We want a tracked robot that patrols crops on its own and photographs them, so growers catch pests and disease early. We'd sell it from our catalogue to farms, research stations and agronomy services, about 100 a year. It's a mid-priced product: cost matters, but a breakdown in a wet field costs us more. Ours is an ordinary machine builder's shop with welding, sheet work, machining and printers, and we can buy in castings, mouldings, extrusions, rubber, coatings and electronics.

It has to run between rows 750 mm apart, turn on the spot, and fit a van bay 1,100 mm long and 800 mm high. Two people lift it in, so aim for 55 kg empty. Customers will bolt their own rack on and load it with 100 kg. With that aboard it should climb 25 degrees, get over a 100 mm step, do at least 0.75 m/s on the flat and hold still on the slope if the power goes. Leave at least 60 mm under the belly. I want eight hours on a charge, from a 48 V pack to suit our chargers.

The camera should sit at least 550 mm up, look all the way round without unwinding, and tilt from 25 degrees down to 50 up. The robot also has to know where it is and notice obstacles, and anyone beside it must be able to stop it. It lives in rain, mud and dust, so IP54, from frost to 40 °C. People will shove the camera head, so allow 150 N sideways. Sooner or later it'll drive one front corner into a gatepost at full rated thrust, and that mustn't bend anything.

## Design

**What the field asks of the drive**

I expect about 63 kg empty, so 163 kg laden, or 1,600 N. On 25 degrees the slope takes 676 N, and rolling resistance at 10% about 145 N: 821 N in all. A turn on the spot depends on the tracks' proportions. With 621 mm between wheel axes, 472 mm between tracks and a skid friction of 0.7, the ground resists with 0.7 × 1,600 × 0.621 / 4 = 174 N m. That is 368 N per track, plus 80 N of rolling.

The sprocket has ten teeth at 69 mm pitch, so the track's cords run at a radius of 109.8 mm. The slope then needs 45 N m per sprocket and the turn 49. A 500 W, 3,000 rpm motor with a 40:1 gearbox gives 54 N m rated, 108 peak, at 75 rpm, or 0.86 m/s. Its 2 N m spring brake holds 80 N m at the sprocket. Two of them hold 1,457 N against 676.

**Where the motors go**

Each gearbox sets its motor 38 mm off the sprocket axis, and the ribbed motor is 115 mm across. Hung below, it would leave 130 - 38 - 57.5 = 34.5 mm over the ground, which fails. Turned upward it would reach 225.5 mm and touch the chassis rails, whose undersides are at 224.5. Ahead of the axis it would take the place of a brace that I need. So the motors lie behind the axis at its height, 72 mm clear of the ground. Their brake release levers end just inside the circle of the cleats, so the tracks meet a step first.

**Tracks and side beams**

Each bought rubber track runs round a sprocket and an idler, with two fixed rollers between them. I leave out springs: at walking pace they would add pivots in the mud for little gain. The wheels run between two rows of lugs, which keep the track on.

The side beam has to fit inside the loop, where 154 mm is free between lug tips. It is 80 × 104 mm, folded from 2.5 mm S235. Laser cutting and bending need no tooling at 200 beams a year. The idler's axle slides 30 mm back and 12 forward in slots. An M14 eye bolt pushes its outer end forward and an M8 screw the inner, so the idler can be set square.

Sprockets are milled PA6 on keyed steel hubs; idlers and rollers are turned acetal. Acetal grows when wet and warm, so the bearing seats are 0.24 mm undersize.

The sprocket overhangs the beam. At peak, 983 N of track pull acts 40 mm outside the beam's inner wall, and about 280 N of skid acts 139 mm behind the motor plate's lap weld: 78 N m together. A strut 51 mm from that weld takes it as 1.5 kN sideways into the rear cross tube, and spares the thin wall.

**Carrying 100 kg past a plastic body**

The customer's rack has to stand over the formed cover, whose 3.2 mm plastic can't carry its feet. The deck is 1.5 mm aluminium and can't either. So two welded portals join the beams, and their uprights carry four outriggers that end in M8 sockets level with the ledge.

Each socket takes 245 N per g, 81 mm beyond the upright's corner. That is 19.9 N m on a section 41 wide and 10 thick (683 mm³), or 29 MPa per g at the weld. The arm narrows to 14 mm near the socket, where it sees at most 42 MPa per g. The arms sweep 35 mm forward, to keep the load ahead of the turning camera head.

**Hitting a gatepost**

The idler axles stick out 10 mm past the tracks, where they could catch a post. Bumper wings 130 mm long would end 2 mm short of them; at 138 mm they reach over 5 mm past.

Rated thrust is 2 × 54 / 0.1098 = 983 N. At a bumper's tip it acts 227 mm outside the rail: 223 N m. The 25 × 10 mm backing tube alone would see over 700 MPa there. A 2.5 mm S355 gusset under the tube brings the worst section outside the rails, out in the swept wing, to about 260 MPa against a yield of 355. Lipped aluminium channel forms the face; one extrusion serves the middle and the wings.

**The camera head**

The leads must pass through the pan axis, so a servo in line with it would block them. The servo stands beside it instead and drives a hollow spindle through two 24-tooth gears. A slip ring below makes the turning endless. Mesh backlash of 0.04 mm at 12 mm radius is 0.2 degrees. Tilt uses the same servo. The tilting parts weigh about 0.3 kg, with their centre less than 100 mm out: 0.3 N m against 1.5 rated.

A 150 N shove at mid-hood puts 32 MPa in the spindle, but 1.6 kN on the upper bearing, whose static rating is about 2.3. The servos' clutches slip at 5 N m, which spares the gears.

**Body, cooling and leads**

Skirt and cover are vacuum formed from 4 mm ASA. At 100 a year an injection mould this size can't pay. Forming asks for draft and leaves about 3.2 mm of wall. Steel collars and standoffs carry the loads of the cover's and skirt's screws past the plastic. A 4.8 mm foam strip is squeezed to 3.5 between cover and skirt. The camera's hood is printed PA12.

A filtered fan moves 6 L/s, which carries off about 85 W at a 12 K rise. Leads rise through split glands in the deck, so they come out with their plugs on. Three stop buttons in series open the supply contactor and disable the drivers, and the brakes close. The one on the rear panel is a long reach for someone beside the nose, so two more stand on the nose's slope, one to each side. On the flanks the rack's front feet could get in the hand's way; here they are 100 mm behind. Satellite receiver, two lidars, ultrasonic rangers, computer, drivers and the 48 V, 25 Ah pack are bought.

**Building and servicing it**

The beams, portals and rail frame are welded and coated first. Wheels, motors and tracks make two side units, which bolt to the portals. Then come the rail frame, the battery from below, the wired deck and the cover. Four bolts release the battery tray. With the load rack off, ten screws free the cover, which lifts 200 mm before its three plugs are pulled.

**Check against the brief**

The model that follows has neither the saving of 8 kg nor a larger battery yet, nor the loading ramp or pins in the tilt arm; the laden brake test on a slope holds up its release.

- Rows of 750 mm: met, 653 wide over the bumper tips.
- Van bay: met, 986 long; 661 high with the head level, under 725 at any tilt.
- Empty mass 55 kg: missed, about 63 by estimate. Steel frame and tracks make up nearly half of it. Over 31 kg each is too much for two people, so 8 kg must come out of the whole robot, and where is still to be worked out. Until then it drives in up a folding ramp that comes with it, 2 m long, 700 mm wide and rated for 100 kg. To a van floor 700 mm up, that is a slope of 20.5 degrees.
- 100 kg load: static strength met in the outriggers, at most 42 MPa standing still against a yield of 355; the portals' joints are to be tested. Fatigue at the outrigger welds is to be tested; a 10 mm plate on a 1.5 mm tube is a hard weld, and the deck screws must stay tight.
- 25 degrees laden: torque and brakes met; the tracks' grip on wet ground is to be tested. I estimate tipping at about 35 degrees downhill with a load no higher than 610 mm above the ground; a taller one tips sooner. Brakes slamming shut on 25 degrees (1,457 N) can tip even the low one (1,600 × cos 25° × tan 35° = 1,015 N), so on more than 5 degrees downhill the controller keeps a laden robot to 0.25 m/s. It then carries 163 × 0.25² / 2 = 5 J, and tipping it over takes 1,600 × 0.5 × (1 - cos 10°) = 12 J, with its centre of mass about 0.5 m from the front end of the tracks' footprint. On 5 degrees at full speed the two are 60 and 107 J. A load with its centre 1 m above the ground tips at about 23 degrees, so the controller keeps any load higher than 610 mm, with its centre up to 1 m, to 10 degrees, and to 0.25 m/s on any slope down; with such a load the 25 degrees are missed. Is 10 enough for you there? The user enters the load's height before the start. Brakes slamming shut downhill with a load are to be tested.
- Turning on the spot: met on the motors' peak torque, 49 N m of 108 at a skid friction of 0.7 (the rated 54 leaves under a tenth to spare), but it sweeps a circle of about 1.12 m, so it turns at the row's end and not between rows.
- 100 mm step: to be tested; its edge meets the track 30 mm below the axle.
- Speed: met, 0.86 m/s at the motors' rated 48 V; to be tested on a low battery.
- Belly clearance: met, 72 mm at the motors, 97 at the battery.
- Eight hours: just over eight empty (1,080 Wh at 130 W), to be tested. Missed with full load, about 4.5. Eight would take about 44 Ah and a heavier pack; do you need them laden? The pack is 48 V as asked; its charging voltage and socket are still to be matched to your chargers.
- Camera: met without a load, 625 mm up, endless pan, 30 down to 60 up. Missed with a load aboard: it can tilt only about 15 down while it faces it, and a load higher than 610 mm blocks the view ahead. Will the full tilt to the sides and rear do when it's laden?
- Position and obstacle sensing: fitted, to be tested.
- Stop: met by the button on the rear panel and the two on the nose; the customer's rack and load must leave them in reach.
- IP54, frost and 40 °C: to be tested.
- 150 N on the head: missed at the tilt arm. At mid-hood the shove turns it with 150 × 0.09 = 13.5 N m, and its two M3 screws, 12 mm apart, would each need 1.1 kN of grip. They have far less, so the arm slips in its holes and needs dowel pins; the rest of the head is to be tested.
- Gatepost: about 260 MPa outside the rails, below yield; the rails, the bumper between them and their joints are to be tested.
- Cost: not costed; parts and labour at 100 a year must be priced before release.

design.py (build123d, millimetres) builds the pieces and their assembly, and ends with product, the parts list, where each made piece names the folder of its shop programs. Its other words: bodies: what moves as one, the first standing still; joins: how the copies of a body hold; joints: a tree, each at 0 in the pose drawn; holds_by: the pair that keeps a setting, or hand, or load; couples: gears, screws, belts and cables; cables: drawn only; order: each copy with the way it comes from, and how far; show: about six seconds of the product at work; carries: the load of its use; yearly: how many are made in a year; spec: the ratings, loads, sizes and flows of such a product; drives: what moves each axis; tools: tool points with their payload. Part 1 of 4:

FILE: design.py
import math

from build123d import *

# The nose points to +y, the control panel to -y; the left side is -x.

# Tracks: 28 pitches round a sprocket of 10 teeth and an idler of the same size
GAUGE, TRACK_W, AXLE_Z = 472, 150, 130
TEETH, PITCHES, PITCH = 10, 28, 69
CORD_R = TEETH * PITCH / (2 * math.pi)  # the track keeps its pitch at its cords
BELT_IN, BELT_OUT = 103, 113  # radii of its faces round the wheels
WHEELBASE = PITCH * (PITCHES - TEETH) / 2
TRACK_X, SPROCKET_Y, IDLER_Y = GAUGE / 2, -WHEELBASE / 2, WHEELBASE / 2
CLEAT = [(0, -22), (9, -20), (27, -8), (35, -4), (52, 6), (75, 10), (75, 20), (49, 16), (33, 7), (24, 3), (9, -6), (0, -8)]  # half a chevron: across, along
CUP_W, CUP_L, CUP_WALL, CUP_BEHIND, CLEAT_LAG = 30, 13, 6, 25, 6  # the small cleat in each chevron's hollow
LUG_GAP, LUG_H, LUG_REACH, LUG_TOP, LUG_TIP, LUG_FLANK = 28, 26, 46, 10, 14, 32  # the top is 10 across the track and 14 along it

# Sprocket and hub
WHEEL_D = 2 * BELT_IN - 0.4
SPROCKET_W, SPROCKET_WEB, DISH_D, DISH_DEEP = 52, 12, 100, 12
BACK_DISH_D = 124
FLANK_PLAY, ROOT_D, ROOT_R = 1.5, 144, 19  # a tooth's flank lies flat on a lug's, close to its foot; the round root stays clear of its tip
HUB_PCD, HUB_BOLTS, END_WASHER = 72, 4, (32, 4)
LIMITER_D, KNURL, M10_WASHER = 14, 0.2, 2  # knurled steel sleeves keep the bolts' load off the nylon
HUB_D, HUB_L, HUB_FLANGE_D, HUB_FLANGE, HUB_PILOT = 42, 50, 92, 10, 40
HUB_WINDOW, HUB_WINDOW_PCD = 18, 67
SHAFT_D, KEY_W, KEY_H, KEY_L, KEY_IN_SHAFT, KEY_IN_HUB = 25, 8, 7, 45, 4, 3.3  # DIN 6885 A 8 x 7

# Idlers and road rollers
RIM_W, IDLER_HUB_D, IDLER_HUB_W, IDLER_BOLT = 24, 92, 48, 14
IDLER_BACK_HUB_D, RIM_T, RECESS_DEEP, RECESS_LAND = 60, 9, 16, 2  # each wheel is recessed on its inner face
ROLLER_Y, ROLLER_Z, ROLLER_BOLT = 80, 87, 8
ROLLER_D, ROLLER_HUB_D, ROLLER_HUB_W = 2 * (ROLLER_Z - AXLE_Z + BELT_IN), 48, 36
BEARINGS = {"6004": (20, 42, 12, 27), "6201": (12, 32, 10, 18.4), "6804": (20, 32, 7, 23.8)}  # bore, outside, width, inner ring
TAKE_UP = (-30, 12)  # travel of the idler's axle
COLLAR_D, COLLAR_L, EYE_D, EYE_W, ROD_L = 36, 12, 28, 16, 130  # eye bolt DIN 444 LB M14, threaded up to the eye
SLEEVE_D, SLEEVE_L, SLEEVE_Y = 20, 40, 181
WEB_L = 26
CHEEK_T, CHEEK_H, CHEEK_Y = 3, 54, 216  # a plate that doubles the fork's inner cheek
ADJUSTER, ADJUSTER_L, ADJUSTER_X, BLOCK, BLOCK_T, BLOCK_Y = 8, 55, 52.5, (20, 28), 8, 253  # the screw that sets the axle's inner end, in its tapped block

# Side beams
BEAM_W, BEAM_T, BEAM_TOP, BEAM_BOTTOM = 80, 2.5, 166, 62
BEAM_REAR, BEAM_WEB_END, BEAM_FRONT, CHIN_Y, CHIN_Z, LIP = -186, 198, 338, 216, 101, 12
NOTCH_W, NOTCH_Y, RELIEF = 34, 179, 5  # room for the idler's rim
HUB_ROOM_W, HUB_ROOM_Y = 52, 248  # room for its hub beside the inner cheek's lip
BEAM_WINDOW, WINDOW_CORNER = (154, 44), 14  # in the inner wall
ARCH_FOOT, ARCH_W, ARCH_Z = 72, 52, 95  # the end plate is cut back over the lugs, which rise on a stone
BEAM_HOLE, BEAM_GRID, BEAM_GRID_AT, SPARE_HOLE_Y = 7, (68, 33), (15, 130), 143
INNER_BOTTOM = 75  # the inner wall is shorter, so that it clears the brake's punch
MOTOR_PLATE_T, MOTOR_PLATE_D, MOTOR_LAP, LAP_ZS = 8, 112, 30, (95, 160)
PLATE_T, CAP_T = 4, 10  # flanges and webs; the outriggers on the uprights

# Gear motors
MOTOR_OFFSET, MOTOR_D, MOTOR_L, RIBS, RIB_H, END_COVER_D, END_COVER_L = 38, 115, 72, 48, 4, 92, 50
LEVER_FALL, LEVER_REACH, LEVER_IN, BOSS_D, BOSS_H, BOSS_Z = 15, 91, 10, 26, 12, -31  # the brake's lever ends inside the cleats' circle
GEARBOX_L, PILOT_D, NOSE_L, MOTOR_PCD, RATIO = 38, 60, 11, 90, 40
MOTOR_X = TRACK_X - BEAM_W / 2 - MOTOR_PLATE_T  # the gearbox's mounting face
HUB_X = TRACK_X + SPROCKET_W / 2 - DISH_DEEP - HUB_L  # the shaft's shoulder

# Yellow portals between the beams
PORTAL_YS, CROSS_TUBE, LEG, LEG_X, LEG_LEAN = (-97, 168), 50, (30, 40), 160, 30
TOP_TUBE_H, TOP_TUBE_L, UPRIGHT_X = 20, 314, 138
FLANGE_SIZE, FLANGE_Z, FLANGE_BOLTS, FLANGE_VENT = (90, 68), 136, (70, 36), 40
STRUT, STRUT_Y, STRUT_MITRE = (30, 20), -222, 45  # a tube braces each motor plate to the rear cross tube; it lies between the rows of flange bolts, which a driver still reaches
STRUT_FOOT, STRUT_BOLTS, STRUT_VENT = (60, 60), (42, 42), 12
PAYLOAD_X, OUTRIGGER_TIP, SOCKET_D, SOCKET_PILOT, SOCKET_ROOM = 234, 24, 16, 13, 19  # four M8 sockets for a load rack, on outriggers and level with the ledge
OUTRIGGER_SWEEP = 35  # forward, so that the load stands ahead of the hood's sweep; up to z 610 it stays under the lenses
WELD_LAND, NECK_W, NECK_L, WAIST_R, NECK_R = 5, 14, 40, 60, 5  # each outrigger is widest at its weld, and narrows with the bending moment to a neck behind the socket

# Rails and bumpers
RAIL, RAIL_X, BUMPER_Z, POST_D, POST_Y = 25, 77.5, 237, 12, 262
BUMPER_Y, BUMPER_BEND, WING_L, SWEEP = 493, 194, 138, 16  # the wings reach past the idlers' axles
CHANNEL_H, CHANNEL_DEEP, CHANNEL_WALL, CHANNEL_LIP, BACKING, BACKING_R = 27, 16, 2, 5, 10, 40
BUMPER_HOLE, BUMPER_HOLES, BUMPER_SCREW_X, WING_SCREWS = 7, (0, 40, 69), 86, (36, 99)
ACCESS_HOLE, PILOT_HOLE, POST_THREAD = 12, 3.3, 14
GUSSET_T, GUSSET_END = 2.5, 275  # a plate under each bumper tube ties its wings to the rails
GUSSET_BACK = [(40, 20), (65, 36), (90, 36), (190, 22)]  # along the bumper, and depth behind the tube
GUSSET_HOLES = [(x, BACKING + 24) for x in (-RAIL_X, RAIL_X)]  # tooling holes, under the rails
STRINGER, STRINGER_WALL, STRINGER_L, STRINGER_STUD_YS = (20, 25), 2, 830, (-400, -90, 90, 400)  # channels that carry the deck's ends
CHANNEL_BEND = BUMPER_BEND - CHANNEL_DEEP * math.tan(math.radians(SWEEP / 2))  # at the channel's back
RAIL_L = 2 * (BUMPER_Y - CHANNEL_DEEP - BACKING)

# Battery tray
CLEARANCE = 97  # under the tray; the motors hang lower, between the sprockets
SHEET_T, DECK_T, TUBE_WALL, VENT_HOLE = 2, 1.5, 1.5, 4
TRAY_W, TRAY_BOLT_X, TRAY_EAR, TRAY_GAP, TRAY_TAB, PACK_PLAY = 288, 120, 14, 6, (120, 22), 0.3
BATTERY, PAD_T, PAD_SQUEEZE, STRAP_W, STRAP_X, STRAP_FOOT = (300, 140, 92), 3, 1, 25, 90, 22
PACK_SOCKETS, PACK_SOCKET_Z = {"power": (-56, 14), "bus": (-24, 9)}, 80  # x and d, on the rear face, so that the pack slides out under the cross tube
TRAY_Y = sum(PORTAL_YS) / 2
STUD_Y = BATTERY[1] / 2 + 16

# Skirt and cover
SKIRT_W, SKIRT_L, SKIRT_Z, LEDGE_Z, SKIRT_CLIP, SKIRT_BEVEL = 515, 893, 287, 322, (60, 76), 6
SHELL_SHEET, SHELL_WALL = 4, 3.2  # before and after forming
DRAFT, SKIRT_CORNER_R, BEVEL_R = 3, 10, 7  # of the upright walls, and the blends of the skirt's bevel
COVER_W, COVER_L, COVER_CLIP, SIDE_LEAN = 434, 738, (57, 52), 20
ROOF_Z, HUMP_Z, NOSE_Y, NOSE_FALL = 436, 469, 99, 14.5
HUMP_W, HUMP_FRONT, HUMP_REAR, HUMP_LEAN, HUMP_END_LEAN = 158, -57, -319, 51, 46
EDGE_BEVEL, SHOULDER_BEVEL, HUMP_BEVEL = 10, 14, 12
SIDE_SCREW_Y, SIDE_SCREW_Z, END_SCREW_X, END_SCREW_Z = 284, 334, 73, 332
PLINTH_R, PLINTH_CORNER_R, OPENING, OPENING_CLIP, OPENING_R = 7, 16, (356, 672), 50, 20  # the skirt's upstand inside the cover
SEAL_H, SEAL_T, SEAL_LEAD, SEAL_GAP, BEAD = 10, 4.8, 2, 3.5, 5  # foam between upstand and cover; sealant between skirt and deck
SKIRT_SCREWS = [*[(x, y) for x in (-187, 187) for y in (-142, 142)], *[(x, y) for x in (-45, 45) for y in (-345, 345)]]
SKIRT_POST, SKIRT_HOLE, LEDGE_HOLE = 28, 9.5, 7  # standoffs pass through the plastic and take the screws' load; the holes let it grow
COVER_NUT_HOLE, COVER_NUT_HEAD, COVER_NUT_L = 7, (10, 1), 15.5  # blind rivet nuts M5
COVER_COLLAR, COLLAR_FLANGE, COVER_HOLE = (5.3, 8), (11, 1), 9  # each of the cover's screws clamps a steel collar on its nut's head
COVER_WASHER_T, COVER_WASHER_SEAT = 2, 1.6  # the rubber under the collar's flange, free and pressed
RIVET_NUT_HOLE, RIVET_NUT_D, RIVET_NUT_HEAD = 9, 13, 1.5
DECK, DECK_CLIP = (470, 850), (50, 65)
DECK_TOP = LEDGE_Z - SHELL_WALL
DECK_Z = DECK_TOP - DECK_T
PLINTH_Z = DECK_Z + SKIRT_POST
COVER_NUT_Z = -SHELL_WALL - SEAL_GAP  # the upstand's outer face, behind the cover's

# Control panel and side fittings: place along the wall, height
STOP_AT, BREAKER_AT, METER_AT, INLET_AT = (-86, 381), (0, 379), (72, 390), (75, 355)
NOSE_STOP_AT = (130, 305)  # x and y of two more stop buttons, on the nose's slope and ahead of a load rack's feet
STOP_HOLE, STOP_HEAD, STOP_RISE, STOP_TRAVEL = 22.3, 44, 35, 5
BREAKER_FACE, BREAKER_SCREWS, BREAKER_DEEP, HANDLE_AT = (45, 55), 57, 44, (0, 8, 2)
METER_BEZEL, METER_BODY, INLET_BODY, INLET_SCREWS = (52, 32), (46, 26), (25, 13), 36
WINDOW_PLAY, WINDOW_R = 0.3, 2  # round the panel parts
BREAKER_FLANGE, RUBBER_T, FOAM_T = (67, 63), 1.2, 1.6  # their gaskets are pressed to GASKET_T
STOP_THREAD, RING_W, RING_T, RING_SEAT = 22, 2.5, 2.5, 1.9  # flat rings in a recess under the round fittings
DISC_D, DISC_H, DISC_Z, PORT_YS, VENT_Y, DISC_THREAD = 48, 9, 384, (83, 14), -194, 20
RANGER, RANGER_AT, RANGER_THREAD, PROBE_D, PROBE_AT = (27, 44, 16), (-255, 385), 16, 12, (-288, 352)
CORNER_LIDAR_AT, CORNER_LIDAR, CORNER_LIDAR_TURN = (208, -364), (54, 24, 39), 45
CORNER_HEAD_D, LIDAR_SOCKET_D, LIDAR_SOCKET_Z = 49, 9, 7  # the corner lidar's head and service socket
FRONT_LIDAR_AT, FRONT_LIDAR = (0, 403), (65, 36, 60)
LIDAR_SCREWS, LIDAR_LEAD, GROMMET_ROOM = 44, 20, 26  # RJ45, USB A and JST VH plugs pass the hole, and the slit grommet goes round their leads

# Gimbal: heights above the hump
MAST_Y, STEM_D, STEM_H, MAST_PLATE, MAST_PLATE_T = -166, 23, 14, 75, 3
FOOT_D, FOOT_TOP, BARREL_D, BARREL_TOP, FOOT_PCD, SCALLOP_W, SCALLOP_FLOOR = 52, 25, 48, 41, 45, 12, 19
CAP_SKIRT_D, CAP_SKIRT_TOP, CAP_D, CAP_TOP, CAP_FLAT = 42, 49, 38, 70, 16
INDEX_W, INDEX_REACH, INDEX_R = 6, 28, 4  # the lug on the cap that shows where the head points
GASKET_T, STEM_THREAD, STEM_END, STEM_BORE = 1, 18, -12.2, 13
SEAT_Z, SHOULDER_D, BEARING_GAP, SPIGOT_D, SPIGOT_TOP, RING_Z, RING_GROOVE = 18, 28, 5, 38, 47, 44, (35.6, 2)
CLIP_GROOVE = (33.7, 1.3)  # DIN 472 32 x 1.2
SPINDLE_D, SPINDLE_BORE, SPINDLE_END, SPINDLE_TOP, SPINDLE_HEAD, SPINDLE_FLAT = 12, 9, -33.7, 58, 18, 0.5
MODULE, GEAR_TEETH, GEAR_W, BACKLASH, GEAR_Z = 1, 24, 9, 0.02, -31  # the pair has 0.04 of backlash, 0.2 degrees of pan
WHEEL_PLAY, WHEEL_GROOVE, CAP_SCREW_Z = 0.04, (11.5, 1.1), 53  # the wheel slides on two flats, over a circlip DIN 471 12 x 1; the cap has a set screw
COLLET_D, COLLET_L, COLLET_SLIT, COLLET_SLITS = 14, 9, 2, (45, 135)  # the wheel's hub has four fingers
CLAMP_D, CLAMP_W, CLAMP_SLIT, CLAMP_SCREW_AT = 30, 8, 1.5, (-3.5, 11)  # the collar that draws them shut on the spindle
LEAD_X = 2.2  # two leads side by side in the spindle
SLIP_RING, SLIP_FLANGE, SLIP_SCREWS, ROTOR, COUPLING_L = (12.4, 24), (27, 14, 2), 20, (7, 10), 6  # under the spindle
SUPPORT, SUPPORT_T, SUPPORT_AT = (120, 90), 5, (0, 10)
SERVO_PLATE, SERVO_PLATE_T, SERVO_PLATE_AT, SERVO_POSTS, SERVO_POST = (88, 62), 3, (14, 11), (74, 48), 25  # it hangs on four standoffs
SERVO, SERVO_HEAD, SERVO_SCREWS, SERVO_SCREWS_AT = (28, 54, 34), 12, (15, 22), -25.5
SERVO_CAP, SERVO_CAP_Y = (22, 1), -3  # the round cap on its back
SERVO_FACE_SCREWS, FACE_THREAD = (22, 46), 4
HORN_D, HORN_T, HORN_SUNK, HORN_PCD, ARM_THREAD = 18, 2, 3, 11, 7
HORN_PILOT = (6, 2)  # a recess in the horn centres the pinion
ARM_W, ARM_T, ARM_BOTTOM, ARM_TOP, ARM_SCREW_Z, ARM_SCREWS, TILT_H = 30, 5, 53, 97, 61.5, 12, 108
TILT_Y, TILT_Z = MAST_Y - CAP_FLAT - ARM_T - SERVO[0] / 2, HUMP_Z + TILT_H
PINION_Y = MAST_Y + MODULE * GEAR_TEETH

# Cradle, camera and hood: from the tilt axis
HOOD_W, HOOD_REAR, HOOD_FRONT, HOOD_BOTTOM, HOOD_TOP = 94, -50, 121, 3, 84
HOOD_HEEL, HOOD_RIDGE, HOOD_STEP, HOOD_STEP_H, HOOD_BEVEL, HOOD_WALL = 31, 37, 43, 6, 8, 2.5
HOOD_CORNER, LUG_R = 4.8, 9
CRADLE_Z, CRADLE_REAR, CRADLE_FRONT, CRADLE_FLANGE = 21, -14, 112, 13
HOOD_SCREWS = [(x, y) for x in (-9, 9) for y in (36, 70)]
CAMERA, CAMERA_Y, CAMERA_SCREWS, LENS_GAP, LENS_D, LENS_Z = (78, 30, 44), 99, 18, 50, 18, 25

# On the deck
UNITS = {  # size, the holes in its ears, sockets on top (x, y, d), places
    "driver": ((90, 130, 32), (70, 144), {"bus": (0, 48, 8), "supply": (0, 16, 11), "motor": (0, -16, 13), "sense": (0, -48, 10)}, [(-130, -190), (130, -190)]),
    "converter": ((74, 74, 28), (0, 88), {"in": (-26, -22, 9), "out": (-26, 0, 9), "on": (-26, 22, 9)}, [(130, 95), (130, 232)]),
    "contactor": ((70, 70, 32), (0, 84), {"line": (20, 24, 14), "tap": (24, 4, 9), "coil": (-10, 2, 8), "left": (-22, -24, 11), "precharge": (0, -24, 8), "right": (22, -24, 11)}, [(28, -85)]),
    "precharge": ((50, 30, 22), (64, 0), {"across": (-5, 0, 8), "coil": (14, 0, 8)}, [(25, -165)]),
    "fuse block": ((56, 80, 24), (0, 94), {"cover": (-14, 26, 22), "out": (14, 26, 14), "pack": (12, -8, 14), "inlet": (-19, -6, 9), "charge": (-19, -24, 9)}, [(-42, -82)]),
    "diode": ((56, 30, 16), (70, 0), {"in": (18, 7, 8), "out": (-18, -7, 8)}, [(-130, -72)]),
    "computer": ((130, 110, 42), (110, 124), {n: (-52.5 + 15 * k, -46, 8) for k, n in enumerate(("cover", "modem", "receiver", "inertial", "bus", "front lidar", "corner lidar", "supply"))}, [(0, 160)]),
    "receiver": ((64, 56, 20), (78, 0), {"left": (-16, -18, 7), "right": (16, -18, 7), "data": (18, 0, 8)}, [(-130, 60)]),
    "inertial unit": ((40, 40, 18), (54, 0), {"data": (10, 0, 8)}, [(-130, 5)]),
    "modem": ((64, 60, 22), (78, 0), {"data": (18, 20, 8)}, [(-130, 125)]),
    "radio": ((46, 32, 14), (60, 0), {"data": (12, 0, 7)}, [(-130, -36)]),
}
SOCKET_H, PACK_SOCKET_H, EAR, EAR_T, STUD = 6, 12, 12, 2, 4  # each unit stands on flush studs and is held from above
BRIDGE, BRIDGE_FOOT, BRIDGE_AT = (62, 62, 90), 18, (138, -301)  # one under each rear shoulder of the roof, behind the load and the mast
ANTENNA_D, ANTENNA_H, ANTENNA_SCREWS, LEAD_HOLE = 60, 18, 36, 12
BRIDGE_STUDS, BRIDGE_STUDS_AT = (0, 46), (-42, 0)
FAN_AT, OUTLET_AT = (-20, 282), (0, -290)  # air comes in under the nose, passes the computer and the drivers, and leaves under the tail
FAN, FAN_T, FAN_SCREWS, FAN_HOLE, FILTER_T, GUARD_T = 80, 25, (71.5, 71.5), 76, 8, 2
BOARD, BOARD_T, BOARD_R, BOARD_AT, BOARD_SCREWS, BOARD_POST = (130, 80), 1.6, 3, (0, 30), (120, 70), 10
PLUGS = {"left bus": (-45, -32), "pack": (-29, -32), "cover": (-5, -32), "contactor": (17, -32), "precharge": (30, -32), "right bus": (45, -32),
         "supply": (57, -12), "lidar": (57, 10), "computer": (8, 32), "fan": (-18, 32), "radio": (-57, 0)}  # on the controller board
LACING_X, LACING_W, RUNG_YS, LACING_POST_YS, LACING_POST, TIE_HOLE, TIE_PITCH = 76, 12, (-192, -23, 81, 236), (-192, 30, 236), 60, 4, 40  # the frame that the leads are tied to
GLANDS = {  # thread, flats, height, holes (x, y, d), places; they are split, so that a lead comes out with its plug on
    "Large gland": (32, 36, 30, [(0, 5, 9), (0, -6.5, 6)], [(-28, -218), (28, -218)]),  # motors
    "Pack gland": (32, 36, 30, [(-8, 0, 7), (0, 0, 7), (8, 0, 5)], [(-40, -165)]),
    "Twin gland": (20, 24, 24, [(0, -3, 4), (0, 3, 3)], [(46, 264)]),  # front lidar
    "Small gland": (20, 24, 24, [(0, 0, 6)], [(150, -286)]),  # corner lidar: a USB lead with an outdoor sheath
}

# Bonded under the roof
HUNG = {  # size, sockets on the underside (x, y, d), place
    "terminal box": ((148, 50, 26), {"line": (-12, -2, 13), "load": (12, -2, 13), "inlet": (36, -14, 9), "meter": (34, 12, 9), "right ranger": (52, 0, 7), "servos": (-30, -17, 7),
                                     "stop": (-34, 0, 8), "left ranger": (-52, -14, 7), "probe": (-52, 12, 7)}, (0, -282, HUMP_Z)),
    "hub": ((40, 70, 16), {"port 1": (-10, -24, 8), "port 2": (-10, 0, 8), "computer": (10, -24, 8), "camera": (10, 24, 7)}, (-130, -40, ROOF_Z)),
}
TRUNKS = {"load": (-38, 11), "line": (-52, 11), "charge": (-65, 9), "signal": (64, 11)}  # x and d of the cord grips in the terminal box's front

# Standard parts
COARSE = {2.5: 0.45, 3: 0.5, 4: 0.7, 5: 0.8, 6: 1, 8: 1.25, 10: 1.5, 14: 2}
FREE = {2.5: 2.9, 3: 3.4, 4: 4.5, 5: 5.5, 6: 6.6, 8: 9, 10: 11, 14: 14.5}  # clearance holes
FLATS = {3: 5.5, 4: 7, 5: 8, 6: 10, 8: 13, 10: 16, 14: 21}
CLINCH_HOLE, STANDOFF_HOLE = {6: 8.7}, {3: 4.2, 5: 7.1}
LEAD_IN, IN_RING = 0.5, 0.01  # chamfers, and the interference of the bearings' seats in metal
IN_ACETAL = 0.24  # 0.57% in the idlers and 0.75% in the rollers, for bearings of clearance C4; the seats gain 0.2% on the rings when soaked, and 0.3% over 30 K

UP, DOWN, SIDES = (Align.CENTER, Align.CENTER, Align.MIN), (Align.CENTER, Align.CENTER, Align.MAX), (-1, 1)
CORNERS = [(sx, sy) for sy in SIDES for sx in SIDES]
UPRIGHTS, POSTS = [(s * UPRIGHT_X, y) for y in PORTAL_YS for s in SIDES], [(sx * RAIL_X, sy * POST_Y) for sx, sy in CORNERS]
PAYLOAD_SOCKETS = [(s * PAYLOAD_X, y + OUTRIGGER_SWEEP) for y in PORTAL_YS for s in SIDES]
RAIL_SEAT = BUMPER_Z - RAIL / 2 - RIVET_NUT_HEAD  # top of the portal's top tube
LEG_H = RAIL_SEAT - TOP_TUBE_H - BEAM_TOP
CROSS_L, UPRIGHT_L, POST_L = GAUGE - BEAM_W - 2 * PLATE_T, DECK_Z - CAP_T - RAIL_SEAT, DECK_Z - STRINGER_WALL - BUMPER_Z - RAIL / 2
TRAY_TOP = BEAM_TOP - CROSS_TUBE - RIVET_NUT_HEAD
BATTERY_Z = CLEARANCE + SHEET_T + PAD_T - PAD_SQUEEZE
ROD_X = BEAM_W / 2 + COLLAR_L + EYE_W / 2  # from the middle of the track
STRUT_X, STRUT_REACH = MOTOR_X - PLATE_T, PORTAL_YS[0] - CROSS_TUBE / 2 - STRUT_Y
STRUT_L = STRUT_REACH / math.sin(math.radians(STRUT_MITRE))


# ---------------------------------------------------------------- sketches and places

def tan(degrees):
    return math.tan(math.radians(degrees))


def polar(r, degrees):
    return r * math.cos(math.radians(degrees)), r * math.sin(math.radians(degrees))


def grid(size):
    """The corners of a rectangle, or the ends of a line."""
    return sorted({(sx * size[0] / 2 + 0.0, sy * size[1] / 2 + 0.0) for sx, sy in CORNERS})


def around(middle, size):
    return [(middle[0] + x, middle[1] + y) for x, y in grid(size)]


def half_section(*corners):
    """To revolve about z. Each corner is diameter, z and perhaps a chamfer."""
    spots, points = [Vector(c[0] / 2, c[1]) for c in corners], []
    for k, (corner, spot) in enumerate(zip(corners, spots)):
        near = spots[k - 1], spots[(k + 1) % len(spots)]
        points += [spot + (n - spot).normalized() * corner[2] for n in near] if len(corner) > 2 else [spot]
    with BuildSketch(Plane.XZ) as half:
        Polygon(*points, align=None)
    return half.sketch


def folded(plane, thickness, *path, radius=1):
    """Sheet along a centre line with square bends; the inside radius is in thicknesses."""
    path = [Vector(p) for p in path]
    lefts = [Vector(0, 0, thickness / 2).cross((b - a).normalized()) for a, b in zip(path, path[1:])]
    shifts = [lefts[0], *(a + b for a, b in zip(lefts, lefts[1:])), lefts[-1]]
    with BuildSketch(plane) as section:
        Polygon(*[p - s for p, s in zip(path, shifts)], *[p + s for p, s in zip(path, shifts)][::-1], align=None)
        for p, shift, a, b in zip(path[1:], shifts[1:], lefts, lefts[1:]):
            inward = shift * math.copysign(1, a.cross(b).Z)
            fillet(section.vertices().sort_by_distance(p + inward)[0], radius * thickness)
            fillet(section.vertices().sort_by_distance(p - inward)[0], (radius + 1) * thickness)
    return section.sketch


def box_tube(plane, w, h):
    with BuildSketch(plane) as section:
        RectangleRounded(w, h, 2 * TUBE_WALL)
        RectangleRounded(w - 2 * TUBE_WALL, h - 2 * TUBE_WALL, TUBE_WALL, mode=Mode.SUBTRACT)
    return section.sketch


def clipped(plane, size, clip, radius):
    """A rectangle with its corners cut off."""
    w, l = size[0] / 2, size[1] / 2
    with BuildSketch(plane) as outline:
        Polygon((w - clip[0], -l), (w, clip[1] - l), (w, l - clip[1]), (w - clip[0], l), (clip[0] - w, l), (-w, l - clip[1]), (-w, clip[1] - l), (clip[0] - w, -l), align=None)
        fillet(outline.vertices(), radius)
    return outline.sketch


def tapped(d, depth):
    """A blind tapped hole below z = 0, drilled three pitches deeper."""
    core, floor = d - COARSE[d], -depth - 3 * COARSE[d]
    with BuildPart() as hole:
        revolve(half_section((0, 0), (d, 0), (d, -depth), (core, -depth), (core, floor), (0, floor - 0.3 * core)), Axis.Z)
    return hole.part


def facet(point, heading, lean):
    """A plane that faces heading degrees from +x and leans back from upright."""
    flat, rise = polar(1, lean)
    return Plane(point, x_dir=(*polar(1, heading + 90), 0), z_dir=(*polar(flat, heading), rise))


def bevel(a, b, width):
    """The facet that breaks the edge between two others."""
    both = a.z_dir + b.z_dir
    reach = (a.origin.dot(a.z_dir) + b.origin.dot(b.z_dir)) / both.length - width / 2 * tan(a.z_dir.get_angle(b.z_dir) / 2)
    return Plane(both.normalized() * reach, z_dir=both)


def walls(sx, sy, width, length, clip, z, lean):
    """Side wall, end wall and the clipped corner between them."""
    side, end = facet((sx * width / 2, 0, z), 90 - 90 * sx, lean), facet((0, sy * length / 2, z), 90 * sy, DRAFT)
    normal = side.z_dir.cross(end.z_dir).cross(Vector(-sx * clip[0], sy * clip[1], 0))
    return side, end, Plane((sx * width / 2, sy * (length / 2 - clip[1]), z), z_dir=normal * math.copysign(1, normal.Z))


def faceted(facets, bottom, top, inset=0):
    """A block, cut back to its facets; inset gives the room behind a wall of that thickness."""
    with BuildPart() as body:
        with BuildSketch(Plane.XY.offset(bottom)):
            Rectangle(2 * SKIRT_W, 2 * SKIRT_L)
        extrude(amount=top - inset - bottom)
        for plane in {tuple(round(v, 5) for v in (*p.z_dir, p.origin.dot(p.z_dir))): p for p in facets}.values():
            split(bisect_by=plane.offset(-inset), keep=Keep.BOTTOM)
    return body.part


def across(side, x, y, z):
    """A place x from the middle plane, with its z axis pointing outward."""
    return Pos(side * x, y, z) * Rot(Y=90 * side)


def on_flank(side, y, z):
    return facet((side * (COVER_W / 2 - (z - LEDGE_Z) * tan(SIDE_LEAN)), y, z), 90 - 90 * side, SIDE_LEAN).location


def on_end(x, z, end=-1):
    return facet((x, end * (COVER_L / 2 - (z - LEDGE_Z) * tan(DRAFT)), z), 90 * end, DRAFT).location


def on_nose(x, y):
    return facet((x, y, ROOF_Z - (y - NOSE_Y) * tan(NOSE_FALL)), 90, 90 - NOSE_FALL).location


def on_deck(x, y):
    return Pos(x, y, DECK_TOP)


def on_wing(side, along):
    """On the back face of a bumper's wing, with z pointing out of its front."""
    x, y = polar(along, SWEEP)
    return facet((side * (CHANNEL_BEND + x), y, 0), -90 + side * SWEEP, 0).location


FLIP = Rot(X=180)
COVER_SCREWS = [on_flank(s, k * SIDE_SCREW_Y, SIDE_SCREW_Z) for s in SIDES for k in (-1, 0, 1)] + [on_end(sx * END_SCREW_X, END_SCREW_Z, sy) for sx, sy in CORNERS]
DISCS = [on_flank(-1, y, DISC_Z) for y in (*PORT_YS, VENT_Y)]
RANGERS = [on_flank(s, *RANGER_AT) for s in SIDES]
NOSE_STOPS = [on_nose(s * NOSE_STOP_AT[0], NOSE_STOP_AT[1]) for s in SIDES]
LIDARS = [Pos(*FRONT_LIDAR_AT), Pos(*CORNER_LIDAR_AT) * Rot(Z=CORNER_LIDAR_TURN)]
LIDAR_HOLES = [lidar * Pos(x, 0) for lidar in LIDARS for x, _ in grid((LIDAR_SCREWS, 0))]
UNIT_HOLES = [hole for _, ears, _, places in UNITS.values() for place in places for hole in around(place, ears)]
BRIDGES = [on_deck(s * BRIDGE_AT[0], BRIDGE_AT[1]) * Rot(Z=90 - 90 * s) for s in SIDES]
BRIDGE_HOLES = [(s * (BRIDGE_AT[0] + x), BRIDGE_AT[1] + y) for s in SIDES for x, y in around(BRIDGE_STUDS_AT, BRIDGE_STUDS)]
LACING_HOLES = [(s * LACING_X, y) for y in LACING_POST_YS for s in SIDES]
STRINGER_STUDS = [(s * RAIL_X, y) for y in STRINGER_STUD_YS for s in SIDES]
FAN_HOLES, OUTLET_HOLES = around(FAN_AT, FAN_SCREWS), around(OUTLET_AT, FAN_SCREWS)
BOARD_HOLES = around(BOARD_AT, BOARD_SCREWS)
FLANGE_HOLES = [(y, AXLE_Z + z) for y, z in grid(FLANGE_BOLTS)]
HUB_HOLES = [polar(HUB_PCD / 2, 45 + 360 * k / HUB_BOLTS) for k in range(HUB_BOLTS)]
HUB_WINDOWS = [polar(HUB_WINDOW_PCD / 2, 360 * k / HUB_BOLTS) for k in range(HUB_BOLTS)]
MOTOR_HOLES = [polar(MOTOR_PCD / 2, 45 + 90 * k) for k in range(4)]
STRUT_HOLES = around((STRUT_Y - SPROCKET_Y, 0), STRUT_BOLTS)  # in the motor plate
FOOT_HOLES = [polar(FOOT_PCD / 2, 45 + 90 * k) for k in range(4)]
HORN_HOLES = [polar(HORN_PCD / 2, 90 + 120 * k) for k in range(3)]
SERVO_HOLES = [(SERVO_SCREWS_AT + a, b) for a, b in grid(SERVO_SCREWS)]  # along the case, along its axis
SERVO_FACE_HOLES = around((0, SERVO_HEAD - SERVO[1] / 2), SERVO_FACE_SCREWS)
ARM_HOLES, ARM_SERVO_HOLES = [(s * ARM_SCREWS / 2, ARM_SCREW_Z) for s in SIDES], [(x, TILT_H + z) for z, x in SERVO_HOLES]
BUMPER_SCREWS = [facet((s * BUMPER_SCREW_X, 0, 0), -90, 0).location for s in SIDES] + [on_wing(s, along) for s in SIDES for along in WING_SCREWS]
WING_BACK = WING_L - (BUMPER_BEND - CHANNEL_BEND)


# ---------------------------------------------------------------- running gear

def round_track(s):
    """The place s along the cords, from the top of the sprocket rearward, with z pointing out of the loop."""
    arc = math.pi * CORD_R
    lap, s = divmod(s % (PITCH * PITCHES), PITCH * PITCHES / 2)
    return Rot(X=180 * lap) * Pos(0, SPROCKET_Y + max(s - arc, 0)) * Rot(X=180 * min(s, arc) / arc)


def lug_flank(r):
    """Half a lug's length along the track, r from the wheel's axis."""
    return LUG_TIP / 2 + (r - BELT_IN + LUG_H) * tan(LUG_FLANK)


def make_track():
    root = BELT_OUT - 5
    with BuildPart() as cleat:
        with BuildSketch(Plane.XY.offset(root)):
            Polygon(*CLEAT, *[(-x, y) for x, y in CLEAT[-2:0:-1]], align=None)
            with Locations((0, CUP_BEHIND)):
                Ellipse(CUP_W / 2, CUP_L)
                Ellipse(CUP_W / 2 - CUP_WALL, CUP_L - CUP_WALL, mode=Mode.SUBTRACT)
                Rectangle(CUP_W + 2, CUP_L + 1, align=(Align.CENTER, Align.MIN), mode=Mode.SUBTRACT)
        extrude(amount=AXLE_Z - root)
    with BuildPart() as bent_cleat:  # on the wheels it follows the belt's curve
        add(cleat.part)
        Cylinder(AXLE_Z, TRACK_W + 2, rotation=(0, 90, 0), mode=Mode.INTERSECT)
    with BuildPart() as lugs:
        with BuildSketch(Plane.XZ):
            Polygon((LUG_GAP / 2, BELT_IN + 3), (LUG_GAP / 2, BELT_IN - LUG_H), (LUG_GAP / 2 + LUG_TOP, BELT_IN - LUG_H), (LUG_REACH, BELT_IN + 3), align=None)
        extrude(amount=lug_flank(BELT_IN + 3), both=True)
        for s in SIDES:  # flanks that the teeth push on, narrowing to the outer ridge
            top, foot = (Vector(LUG_GAP / 2 + LUG_TOP, s * lug_flank(r), r) for r in (BELT_IN - LUG_H, BELT_IN + 3))
            for along in (Vector(1, 0, 0), Vector(LUG_REACH, s * LUG_TOP / 2, BELT_IN + 3) - foot):
                split(bisect_by=Plane(top, z_dir=(foot - top).cross(along) * s), keep=Keep.BOTTOM)
        mirror(about=Plane.YZ)
    places = [(k % (PITCHES // 2) <= TEETH // 2, round_track(k * PITCH - CLEAT_LAG), round_track(k * PITCH)) for k in range(PITCHES)]
    with BuildPart() as track:
        with BuildSketch(Plane.YZ):
            SlotCenterToCenter(WHEELBASE, 2 * BELT_OUT)
            SlotCenterToCenter(WHEELBASE, 2 * BELT_IN, mode=Mode.SUBTRACT)
        extrude(amount=TRACK_W / 2, both=True)
        add([at * (bent_cleat if bent else cleat).part for bent, at, _ in places] + [at * lugs.part for _, _, at in places])
    return track.part


def tooth_gap():
    """The gap about +x: the centre of its round root, and two points of a flank, inside that root and outside the rim."""
    centre = ROOT_D / 2 + ROOT_R
    return Vector(centre, 0), *(Vector(r, lug_flank(r) + FLANK_PLAY) for r in (centre, BELT_OUT))


def make_sprocket():
    face, floor = SPROCKET_W / 2, SPROCKET_W / 2 - DISH_DEEP
    seat = floor - SPROCKET_WEB
    centre, low, high = tooth_gap()
    with BuildPart() as sprocket:
        revolve(half_section((HUB_PILOT, seat, LEAD_IN), (BACK_DISH_D, seat), (BACK_DISH_D, -face, 1), (WHEEL_D, -face), (WHEEL_D, face), (DISH_D, face, 2), (DISH_D, floor), (HUB_PILOT, floor)), Axis.Z)
        with BuildSketch():
            Polygon((low.X, -low.Y), (high.X, -high.Y), high, low, align=None)
            with Locations(centre):
                Circle(ROOT_R)
        one_gap = extrude(amount=SPROCKET_W, mode=Mode.PRIVATE)
        with Locations(Pos(Z=RIM_W / 2), FLIP * Pos(Z=RIM_W / 2)):  # the disc between the two rows of teeth guides the track
            with PolarLocations(0, TEETH):
                add(one_gap, mode=Mode.SUBTRACT)
        with Locations(*HUB_HOLES):
            Hole(LIMITER_D / 2)
    return sprocket.part


def hub_blank():
    seat, pilot = HUB_L - SPROCKET_WEB, HUB_PILOT - 0.06
    return ring((SHAFT_D, 0, LEAD_IN), (HUB_D, 0, LEAD_IN), (HUB_D, seat - HUB_FLANGE), (HUB_FLANGE_D, seat - HUB_FLANGE, LEAD_IN), (HUB_FLANGE_D, seat, LEAD_IN),
                (pilot, seat), (pilot, HUB_L, 1), (SHAFT_D, HUB_L, LEAD_IN))


def make_sprocket_hub():
    blank = hub_blank()
    with BuildPart() as hub:
        add(blank)
        with Locations(*HUB_HOLES):
            Hole(10 / 2)
        with Locations(*HUB_WINDOWS):
            Hole(HUB_WINDOW / 2)
        Box(SHAFT_D / 2 + KEY_IN_HUB, KEY_W, HUB_L, align=(Align.MIN, Align.CENTER, Align.MIN), mode=Mode.SUBTRACT)
    return hub.part


def wheel(d, hub_d, back_hub_d, hub_w, bearing):
    """A disc of black, weatherproof acetal that runs between the lug rows, with a bearing seat at each end of its hub."""
    _, outside, width, _ = BEARINGS[bearing]
    seat = outside - IN_ACETAL
    front, back = ([(outside - 5, hub_w / 2 - width), (seat, hub_w / 2 - width), (seat, hub_w / 2, LEAD_IN), (hub, hub_w / 2, 1), (hub, RIM_W / 2), (d, RIM_W / 2, 1)] for hub in (hub_d, back_hub_d))
    with BuildPart() as disc:
        revolve(half_section(*front, *[(c[0], -c[1], *c[2:]) for c in back[::-1]]), Axis.Z)
    return disc.part


def recessed(blank, d, hub_d):
    with BuildPart() as disc:
        add(blank)
        with BuildSketch(Plane.XY.offset(-RIM_W / 2)):
            Circle(d / 2 - RIM_T)
            Circle(hub_d / 2 + RECESS_LAND, mode=Mode.SUBTRACT)
        extrude(amount=RECESS_DEEP, mode=Mode.SUBTRACT)
    return disc.part


def make_idler():
    return recessed(wheel(WHEEL_D, IDLER_HUB_D, IDLER_BACK_HUB_D, IDLER_HUB_W, "6004"), WHEEL_D, IDLER_BACK_HUB_D)


def make_roller():
    return recessed(wheel(ROLLER_D, ROLLER_HUB_D, ROLLER_HUB_D, ROLLER_HUB_W, "6201"), ROLLER_D, ROLLER_HUB_D)


def bush(bolt, hub_w, bearing):
    """Two of these meet inside a wheel, so that the axle bolt doesn't load its bearings"""
    bore, _, _, ring = BEARINGS[bearing]
    seat, collar, end = bore + IN_RING, math.floor(ring - 0.4), BEAM_W / 2 - BEAM_T
    with BuildPart() as hat:
        revolve(half_section((bolt + 0.3, 0), (seat, 0, LEAD_IN), (seat, hub_w / 2), (collar, hub_w / 2), (collar, end, LEAD_IN), (bolt + 0.3, end, LEAD_IN)), Axis.Z)
    return hat.part


def make_idler_bush():
    return bush(IDLER_BOLT, IDLER_HUB_W, "6004")


def make_roller_bush():
    return bush(ROLLER_BOLT, ROLLER_HUB_W, "6201")


def spacer(d, length):
    with BuildPart() as ring:
        revolve(half_section((FREE[IDLER_BOLT], 0), (d, 0), (d, length, LEAD_IN), (FREE[IDLER_BOLT], length, LEAD_IN)), Axis.Z)
    return ring.part


def make_axle_collar():
    return spacer(COLLAR_D, COLLAR_L)


def make_tension_sleeve():
    return spacer(SLEEVE_D, SLEEVE_L)


def make_end_washer():
    with BuildPart() as disc:
        Cylinder(END_WASHER[0] / 2, END_WASHER[1], align=UP)
        Hole(FREE[8] / 2)
    return disc.part


def make_tension_web():
    with BuildPart() as web:
        with BuildSketch():
            Rectangle(ROD_X - BEAM_W / 2 - SLEEVE_D / 2, WEB_L)
        extrude(amount=PLATE_T)
    return web.part


def axle_slot():
    with BuildSketch() as slot:
        with Locations((IDLER_Y + sum(TAKE_UP) / 2, AXLE_Z)):
            SlotOverall(TAKE_UP[1] - TAKE_UP[0] + IDLER_BOLT + 0.2, FREE[IDLER_BOLT])
    return slot.sketch


def make_cheek_plate():
    slot = axle_slot()
    with BuildPart() as plate:
        with BuildSketch():
            with Locations((CHEEK_Y, AXLE_Z)):
                RectangleRounded(BEAM_FRONT - CHEEK_Y, CHEEK_H, 3, align=(Align.MIN, Align.CENTER))
            add(slot, mode=Mode.SUBTRACT)
        extrude(amount=CHEEK_T)
    return plate.part


def make_adjuster_block():
    """About the screw; it stands on the cheek plate with its edge at -x."""
    with BuildPart() as block:
        with BuildSketch() as outline:
            with Locations((BEAM_W / 2 + CHEEK_T - ADJUSTER_X, 0)):
                Rectangle(*BLOCK, align=(Align.MIN, Align.CENTER))
            fillet(outline.vertices().group_by(Axis.X)[-1], 6)
        extrude(amount=BLOCK_T)
        Hole(ADJUSTER / 2)
    return block.part


def make_right_beam():
    wall, web, root = (BEAM_W - BEAM_T) / 2, BEAM_TOP - BEAM_T / 2, BEAM_TOP - 2 * BEAM_T - 2
    chin, slot = Vector(0, BEAM_FRONT - CHIN_Y, CHIN_Z - BEAM_BOTTOM), axle_slot()
    with BuildPart() as beam:
        extrude(folded(Plane.XZ.offset(-BEAM_FRONT), BEAM_T, (-wall, INNER_BOTTOM), (-wall, web), (wall, web), (wall, BEAM_BOTTOM)), BEAM_FRONT - BEAM_REAR, dir=(0, -1, 0))
        with BuildSketch(Plane.YZ):  # the fork for the idler
            Polygon((CHIN_Y, BEAM_BOTTOM), (BEAM_FRONT, BEAM_BOTTOM), (BEAM_FRONT, CHIN_Z), align=None)
            add(slot)
            with Locations((-ROLLER_Y, ROLLER_Z), (ROLLER_Y, ROLLER_Z)):
                Circle(ROLLER_BOLT / 2 + 0.2)
        extrude(amount=BEAM_W, both=True, mode=Mode.SUBTRACT)
        with Locations((0, BEAM_WEB_END, root)):
            Box(BEAM_W, BEAM_FRONT, BEAM_W, align=Align.MIN, mode=Mode.SUBTRACT)
        with BuildSketch(Plane.XY.offset(BEAM_TOP)):  # what is left of the web is the inner cheek's lip
            with Locations((0, NOTCH_Y)):
                RectangleRounded(NOTCH_W, BEAM_FRONT, 4, align=(Align.CENTER, Align.MIN))
            Polygon((0, HUB_ROOM_Y - HUB_ROOM_W / 2), (0, BEAM_FRONT), (-HUB_ROOM_W / 2, BEAM_FRONT), (-HUB_ROOM_W / 2, HUB_ROOM_Y), align=None)
        extrude(amount=-BEAM_T, mode=Mode.SUBTRACT)
        # two lips stiffen the outer cheek
        extrude(folded(Plane.XZ.offset(-BEAM_FRONT), BEAM_T, (wall, root - 1), (wall, web), (BEAM_W / 2 + LIP, web)), BEAM_FRONT - BEAM_WEB_END - RELIEF, dir=(0, -1, 0))
        extrude(folded(Plane((wall, CHIN_Y, BEAM_BOTTOM), x_dir=(1, 0, 0), z_dir=chin), BEAM_T, (0, -1), (0, 1.5 * BEAM_T), (BEAM_T / 2 + LIP, 1.5 * BEAM_T)), chin.length, dir=chin.normalized())
        with BuildSketch(Plane.YZ):  # outer wall
            with Locations(BEAM_GRID_AT):
                with GridLocations(*BEAM_GRID, 4, 2):
                    Circle(BEAM_HOLE / 2)
            with Locations((SPARE_HOLE_Y, ROLLER_Z)):
                Circle(BEAM_HOLE / 2)
        extrude(amount=BEAM_W, mode=Mode.SUBTRACT)
        with BuildSketch(Plane.YZ):  # clinch nuts and a window in the inner wall
            with Locations((TRAY_Y, AXLE_Z)):
                RectangleRounded(*BEAM_WINDOW, WINDOW_CORNER)
            with Locations(*[(portal + y, z) for portal in PORTAL_YS for y, z in FLANGE_HOLES]):
                Circle(CLINCH_HOLE[6] / 2)
        extrude(amount=-BEAM_W, mode=Mode.SUBTRACT)
    return beam.part


def make_left_beam():
    right = make_right_beam()
    with BuildPart() as beam:
        mirror(right, about=Plane.YZ)
    return beam.part

def make_beam_end():
    with BuildPart() as end:
        with BuildSketch() as outline:
            Rectangle(BEAM_W, BEAM_TOP - BEAM_BOTTOM, align=(Align.CENTER, Align.MIN))
            fillet(outline.vertices().group_by(Axis.Y)[-1], 2 * BEAM_T)
            Polygon((-ARCH_FOOT / 2, 0), (ARCH_FOOT / 2, 0), (ARCH_W / 2, ARCH_Z - BEAM_BOTTOM), (-ARCH_W / 2, ARCH_Z - BEAM_BOTTOM), align=None, mode=Mode.SUBTRACT)
        extrude(amount=BEAM_T)
    return end.part


def make_motor_plate():
    """About the sprocket's axis; its tail laps the beam's inner wall, and the strut is bolted on just ahead of the gearbox."""
    r, tail = MOTOR_PLATE_D / 2, BEAM_REAR + MOTOR_LAP - SPROCKET_Y
    bottom, top = (z - AXLE_Z for z in LAP_ZS)
    with BuildPart() as plate:
        with BuildSketch():
            with BuildLine():
                Polyline((0, -r), (tail - MOTOR_LAP, bottom), (tail, bottom), (tail, top), (tail - MOTOR_LAP, top), polar(r, 75))
                ThreePointArc(polar(r, 75), (-r, 0), (0, -r))
            make_face()
            Circle(PILOT_D / 2 + 0.15, mode=Mode.SUBTRACT)
            with Locations(*MOTOR_HOLES):
                Circle(FREE[8] / 2, mode=Mode.SUBTRACT)
        extrude(amount=MOTOR_PLATE_T)
        with Locations(*STRUT_HOLES):
            Hole(6 / 2)
    return plate.part


# ---------------------------------------------------------------- gear motor: z = 0 is its mounting face, the shaft points to +z

MOTOR_AXIS = Pos(0, -MOTOR_OFFSET, -GEARBOX_L)  # the motor's front face
SHAFT_SHOULDER = HUB_X - MOTOR_X
SHAFT_END = SHAFT_SHOULDER + HUB_L - 1
KEY_Z = (SHAFT_SHOULDER + SHAFT_END) / 2


def make_gearbox_case():
    with BuildPart() as case:
        with BuildSketch():
            with Locations((0, -MOTOR_OFFSET / 2)):
                SlotCenterToCenter(MOTOR_OFFSET, MOTOR_D - RIB_H, rotation=90)
        extrude(amount=-GEARBOX_L)
        Cylinder(PILOT_D / 2, NOSE_L, align=UP)
        chamfer(case.edges().group_by(Axis.Z)[-1], 1)
        revolve(half_section((0, -36), (20.1, -36), (20.1, -28.1), (63, -28.1), (63, -12.9), (30.1, -12.9), (30.1, NOSE_L), (0, NOSE_L)), Axis.Z, mode=Mode.SUBTRACT)  # last wheel, bearings and lip seal
        with Locations(MOTOR_AXIS):
            Cylinder(6.3, 29, align=UP, mode=Mode.SUBTRACT)
        with Locations(*MOTOR_HOLES):
            Cylinder(8 / 2, 18, align=DOWN, mode=Mode.SUBTRACT)
    return case.part


def make_gearbox_shaft():
    with BuildPart() as shaft:
        revolve(half_section((0, -35), (20, -35), (20, -28), (62, -28), (62, -13), (30, -13), (30, SHAFT_SHOULDER), (SHAFT_D - 0.02, SHAFT_SHOULDER), (SHAFT_D - 0.02, SHAFT_END, 1),
                             (8, SHAFT_END), (8, SHAFT_END - 22), (0, SHAFT_END - 22)), Axis.Z)
        with BuildSketch(Plane.YZ.offset(SHAFT_D / 2 - KEY_IN_SHAFT)):
            with Locations((0, KEY_Z)):
                SlotOverall(KEY_L, KEY_W, rotation=90)
        extrude(amount=KEY_W, mode=Mode.SUBTRACT)
    return shaft.part


def make_motor_housing():
    barrel = MOTOR_D - 2 * RIB_H
    with BuildPart() as housing:
        with BuildSketch():
            Circle(barrel / 2)
            with PolarLocations(MOTOR_D / 2 - RIB_H, RIBS):
                Rectangle(2 * RIB_H, RIB_H)
        extrude(amount=-MOTOR_L)
        revolve(half_section((0, 0), (12.1, 0), (12.1, -6), (barrel - 7, -6), (barrel - 7, 7 - MOTOR_L), (12.1, 7 - MOTOR_L), (12.1, -MOTOR_L), (0, -MOTOR_L)), Axis.Z, mode=Mode.SUBTRACT)
    return housing.part


def make_motor_stator():
    outside = MOTOR_D - 2 * RIB_H - 7
    with BuildPart() as stator:  # laminations between two winding heads
        revolve(half_section((57, -19), (62, -19), (62, -9, 3), (92, -9, 3), (92, -19), (outside, -19), (outside, -52), (92, -52), (92, -62, 3), (62, -62, 3), (62, -52), (57, -52)), Axis.Z)
    return stator.part


def make_motor_rotor():
    end = 4 - MOTOR_L - END_COVER_L
    with BuildPart() as rotor:  # pinion, magnet drum, code disc and brake disc on one shaft
        revolve(half_section((0, 28), (12, 28), (12, -6.1), (16, -6.1), (16, -19), (56, -19), (56, -52), (16, -52), (16, 7.1 - MOTOR_L), (12, 7.1 - MOTOR_L), (12, -MOTOR_L - 4), (36, -MOTOR_L - 4), (36, -MOTOR_L - 6),
                             (10, -MOTOR_L - 6), (10, -MOTOR_L - 18), (56, -MOTOR_L - 18), (56, -MOTOR_L - 23), (10, -MOTOR_L - 23), (10, end), (0, end)), Axis.Z)
    return rotor.part


def make_motor_encoder():
    with BuildPart() as encoder:
        revolve(half_section((38, 0), (70, 0), (70, -13), (12, -13), (12, -7), (38, -7)), Axis.Z)
    return encoder.part


def make_motor_brake():
    with BuildPart() as brake:  # flange, armature and coil round the disc
        revolve(half_section((12, -13), (76, -13), (76, -45, 1), (12, -45), (12, -23.15), (60, -23.15), (60, -17.85), (12, -17.85)), Axis.Z)
    return brake.part


def make_right_end_cover():
    """The release lever lies along -y, the cable boss along -x."""
    r, lever_z = END_COVER_D / 2, LEVER_IN - END_COVER_L
    with BuildPart() as cover:
        Cylinder(r, END_COVER_L, align=DOWN)
        fillet(cover.edges().group_by(Axis.Z)[0], 4)
        with Locations(Pos(3 - r, 0, BOSS_Z) * Rot(Y=-90)):
            Cylinder(BOSS_D / 2, BOSS_H + 3, align=UP)
        with Locations((0, 1 - r, lever_z)):
            Box(24, 8, 9)  # guard round the lever's slot
        with PolarLocations(r + 1, 2, start_angle=50):
            Cylinder(3, 2 * END_COVER_L, mode=Mode.SUBTRACT)  # grooves for the cover's screws
        Cylinder(r - 3, END_COVER_L - 2, align=DOWN, mode=Mode.SUBTRACT)
        with Locations((0, -r, lever_z)):
            Box(16, 12, 3.4, mode=Mode.SUBTRACT)
    return cover.part


def make_left_end_cover():
    right = make_right_end_cover()
    with BuildPart() as cover:
        mirror(right, about=Plane.YZ)
    return cover.part


def make_release_lever():
    with BuildPart() as lever:
        with Locations((0, -38, LEVER_IN - END_COVER_L)):
            Box(8, LEVER_REACH - 38, 3, align=(Align.CENTER, Align.MAX, Align.CENTER))
    return lever.part


# ---------------------------------------------------------------- portals, rails and bumpers

def make_cross_tube():
    with BuildPart() as tube:
        extrude(box_tube(Plane.YZ, CROSS_TUBE, CROSS_TUBE), CROSS_L / 2, both=True)
        with GridLocations(2 * LEG_X, 0, 2, 1):  # these vent the legs and drain the tube
            Hole(VENT_HOLE / 2)
        with GridLocations(2 * TRAY_BOLT_X, 0, 2, 1):
            Cylinder(RIVET_NUT_HOLE / 2, CROSS_TUBE, align=DOWN, mode=Mode.SUBTRACT)
    return tube.part


def make_portal_flange():
    with BuildPart() as flange:
        with BuildSketch():
            RectangleRounded(*FLANGE_SIZE, 5)
            with Locations(*[(y, z - FLANGE_Z) for y, z in FLANGE_HOLES]):
                Circle(FREE[6] / 2, mode=Mode.SUBTRACT)
            with Locations((0, BEAM_TOP - CROSS_TUBE / 2 - FLANGE_Z)):
                Circle(FLANGE_VENT / 2, mode=Mode.SUBTRACT)
        extrude(amount=PLATE_T)
    return flange.part


def make_strut():
    """Along z, from its foot to the cross tube. It keeps skid force and the sprocket's overhang off the beam's wall"""
    with BuildPart() as strut:
        extrude(box_tube(Plane.XY.offset(-STRUT[0]), *STRUT), STRUT_L + 2 * STRUT[0])
        split(bisect_by=Plane((0, 0, 0), z_dir=(-tan(STRUT_MITRE), 0, 1)), keep=Keep.TOP)
        split(bisect_by=Plane((0, 0, STRUT_L), z_dir=(tan(90 - STRUT_MITRE), 0, 1)), keep=Keep.BOTTOM)
    return strut.part


def make_strut_foot():
    """The portal's jig sets it one motor plate behind the flange's face"""
    with BuildPart() as foot:
        with BuildSketch():
            RectangleRounded(*STRUT_FOOT, 9)
            Circle(STRUT_VENT / 2, mode=Mode.SUBTRACT)
            with Locations(*grid(STRUT_BOLTS)):
                Circle(FREE[6] / 2, mode=Mode.SUBTRACT)
        extrude(amount=PLATE_T)
    return foot.part


def make_leg():
    """Along z, with both ends mitred to lie level when it leans."""
    length = LEG_H / polar(1, LEG_LEAN)[0]
    with BuildPart() as leg:
        extrude(box_tube(Plane.XY.offset(-LEG[0]), *LEG), length + 2 * LEG[0])
        for z, keep in ((0, Keep.TOP), (length, Keep.BOTTOM)):
            split(bisect_by=Plane((0, 0, z), z_dir=(-tan(LEG_LEAN), 0, 1)), keep=keep)
    return leg.part


def make_top_tube():
    with BuildPart() as tube:
        extrude(box_tube(Plane.YZ, LEG[1], TOP_TUBE_H), TOP_TUBE_L / 2, both=True)
        with GridLocations(2 * RAIL_X, 0, 2, 1):
            Cylinder(RIVET_NUT_HOLE / 2, TOP_TUBE_H, align=UP, mode=Mode.SUBTRACT)
        with GridLocations(2 * UPRIGHT_X, 0, 2, 1):  # these vent the uprights
            Cylinder(VENT_HOLE / 2, TOP_TUBE_H, align=UP, mode=Mode.SUBTRACT)
    return tube.part


def make_upright():
    with BuildPart() as upright:
        extrude(box_tube(Plane.XY, *LEG), UPRIGHT_L)
    return upright.part


def make_outrigger():
    """It closes the upright, bears the deck, and reaches out and forward under the ledge; the left ones are turned over"""
    tip, (w, l) = Vector(PAYLOAD_X - UPRIGHT_X, OUTRIGGER_SWEEP), (size / 2 for size in LEG)
    waist, aside = tip - tip.normalized() * NECK_L, Vector(-tip.Y, tip.X).normalized() * NECK_W / 2
    with BuildPart() as arm:
        with BuildSketch() as outline:
            Polygon((-w, -l), (w + WELD_LAND, -l), waist - aside, tip - aside, tip + aside, waist + aside, (w, l + WELD_LAND), (-w, l), align=None)
            fillet(outline.vertices().group_by(Axis.X)[0], 2 * TUBE_WALL)
            fillet(outline.vertices().sort_by_distance(waist)[:2], WAIST_R)
            with Locations(tip):
                Circle(OUTRIGGER_TIP / 2)
            fillet(outline.vertices().sort_by_distance(tip - tip.normalized() * OUTRIGGER_TIP / 2)[:2], NECK_R)
        extrude(amount=CAP_T / 2, both=True)
        Hole(6 / 2)
        with Locations(tip):
            Hole(SOCKET_PILOT / 2)
    return arm.part


def make_payload_socket():
    """Tapped M8; a load rack stands on four of these, clear of the plastic"""
    pilot, top = SOCKET_PILOT - 0.2, LEDGE_Z - DECK_Z + 0.3
    with BuildPart() as socket:
        revolve(half_section((8, -CAP_T), (pilot, -CAP_T, LEAD_IN), (pilot, 0), (SOCKET_D, 0), (SOCKET_D, top, LEAD_IN), (8, top)), Axis.Z)
    return socket.part


def rail_holes():
    """Along the rail, and the way to the wall that the screw clamps; the driver passes through the other."""
    return [(y, -1) for y in PORTAL_YS] + [(s * POST_Y, 1) for s in SIDES]


def make_rail():
    with BuildPart() as rail:
        extrude(box_tube(Plane.XZ, RAIL, RAIL), RAIL_L / 2, both=True)
        for y, way in rail_holes():
            with Locations((0, y)):
                Cylinder(FREE[6] / 2, 2 * RAIL, mode=Mode.SUBTRACT)
                Cylinder(ACCESS_HOLE / 2, RAIL, align=DOWN if way > 0 else UP, mode=Mode.SUBTRACT)
    return rail.part


def backing_line():
    """Centre line of the bumper tube; the channel's back lies on y = 0."""
    bend = CHANNEL_BEND - BACKING / 2 * tan(SWEEP / 2)
    x, y = polar(WING_BACK - BACKING / 2 * tan(SWEEP / 2), SWEEP)
    return [(-bend - x, BACKING / 2 + y), (-bend, BACKING / 2), (bend, BACKING / 2), (bend + x, BACKING / 2 + y)]


def make_bumper_tube():
    with BuildPart() as tube:
        with BuildLine() as path:
            FilletPolyline(*backing_line(), radius=BACKING_R)
        sweep(box_tube(Plane(backing_line()[0], x_dir=(0, 0, 1), z_dir=polar(1, -SWEEP)), RAIL, BACKING), path.line)
        with Locations(*BUMPER_SCREWS):
            Cylinder(PILOT_HOLE / 2, 3 * BACKING, mode=Mode.SUBTRACT)
    return tube.part


def make_bumper_gusset():
    """Its front edge laps the tube's underside as far as the middle"""
    bend = backing_line()[2]
    tip = bend[1] + (GUSSET_END - bend[0]) * tan(SWEEP)
    half = [bend, (GUSSET_END, tip), (GUSSET_END, tip + BACKING), *[(x, BACKING + deep) for x, deep in GUSSET_BACK[::-1]]]
    with BuildPart() as gusset:
        with BuildSketch():
            Polygon(*half, *[(-x, y) for x, y in half[::-1]], align=None)
        extrude(amount=GUSSET_T)
        with Locations(*GUSSET_HOLES):
            Hole(FREE[5] / 2)
    return gusset.part


def channel_section():
    """A lipped channel for a rubber safety edge; its back lies on y = 0."""
    h, d, w, lip = CHANNEL_H / 2, -CHANNEL_DEEP, CHANNEL_WALL, CHANNEL_H / 2 - CHANNEL_LIP
    half = [(0, h), (d, h), (d, lip), (d + w, lip), (d + w, h - w), (-w, h - w)]
    return half + [(y, -z) for y, z in half[::-1]]
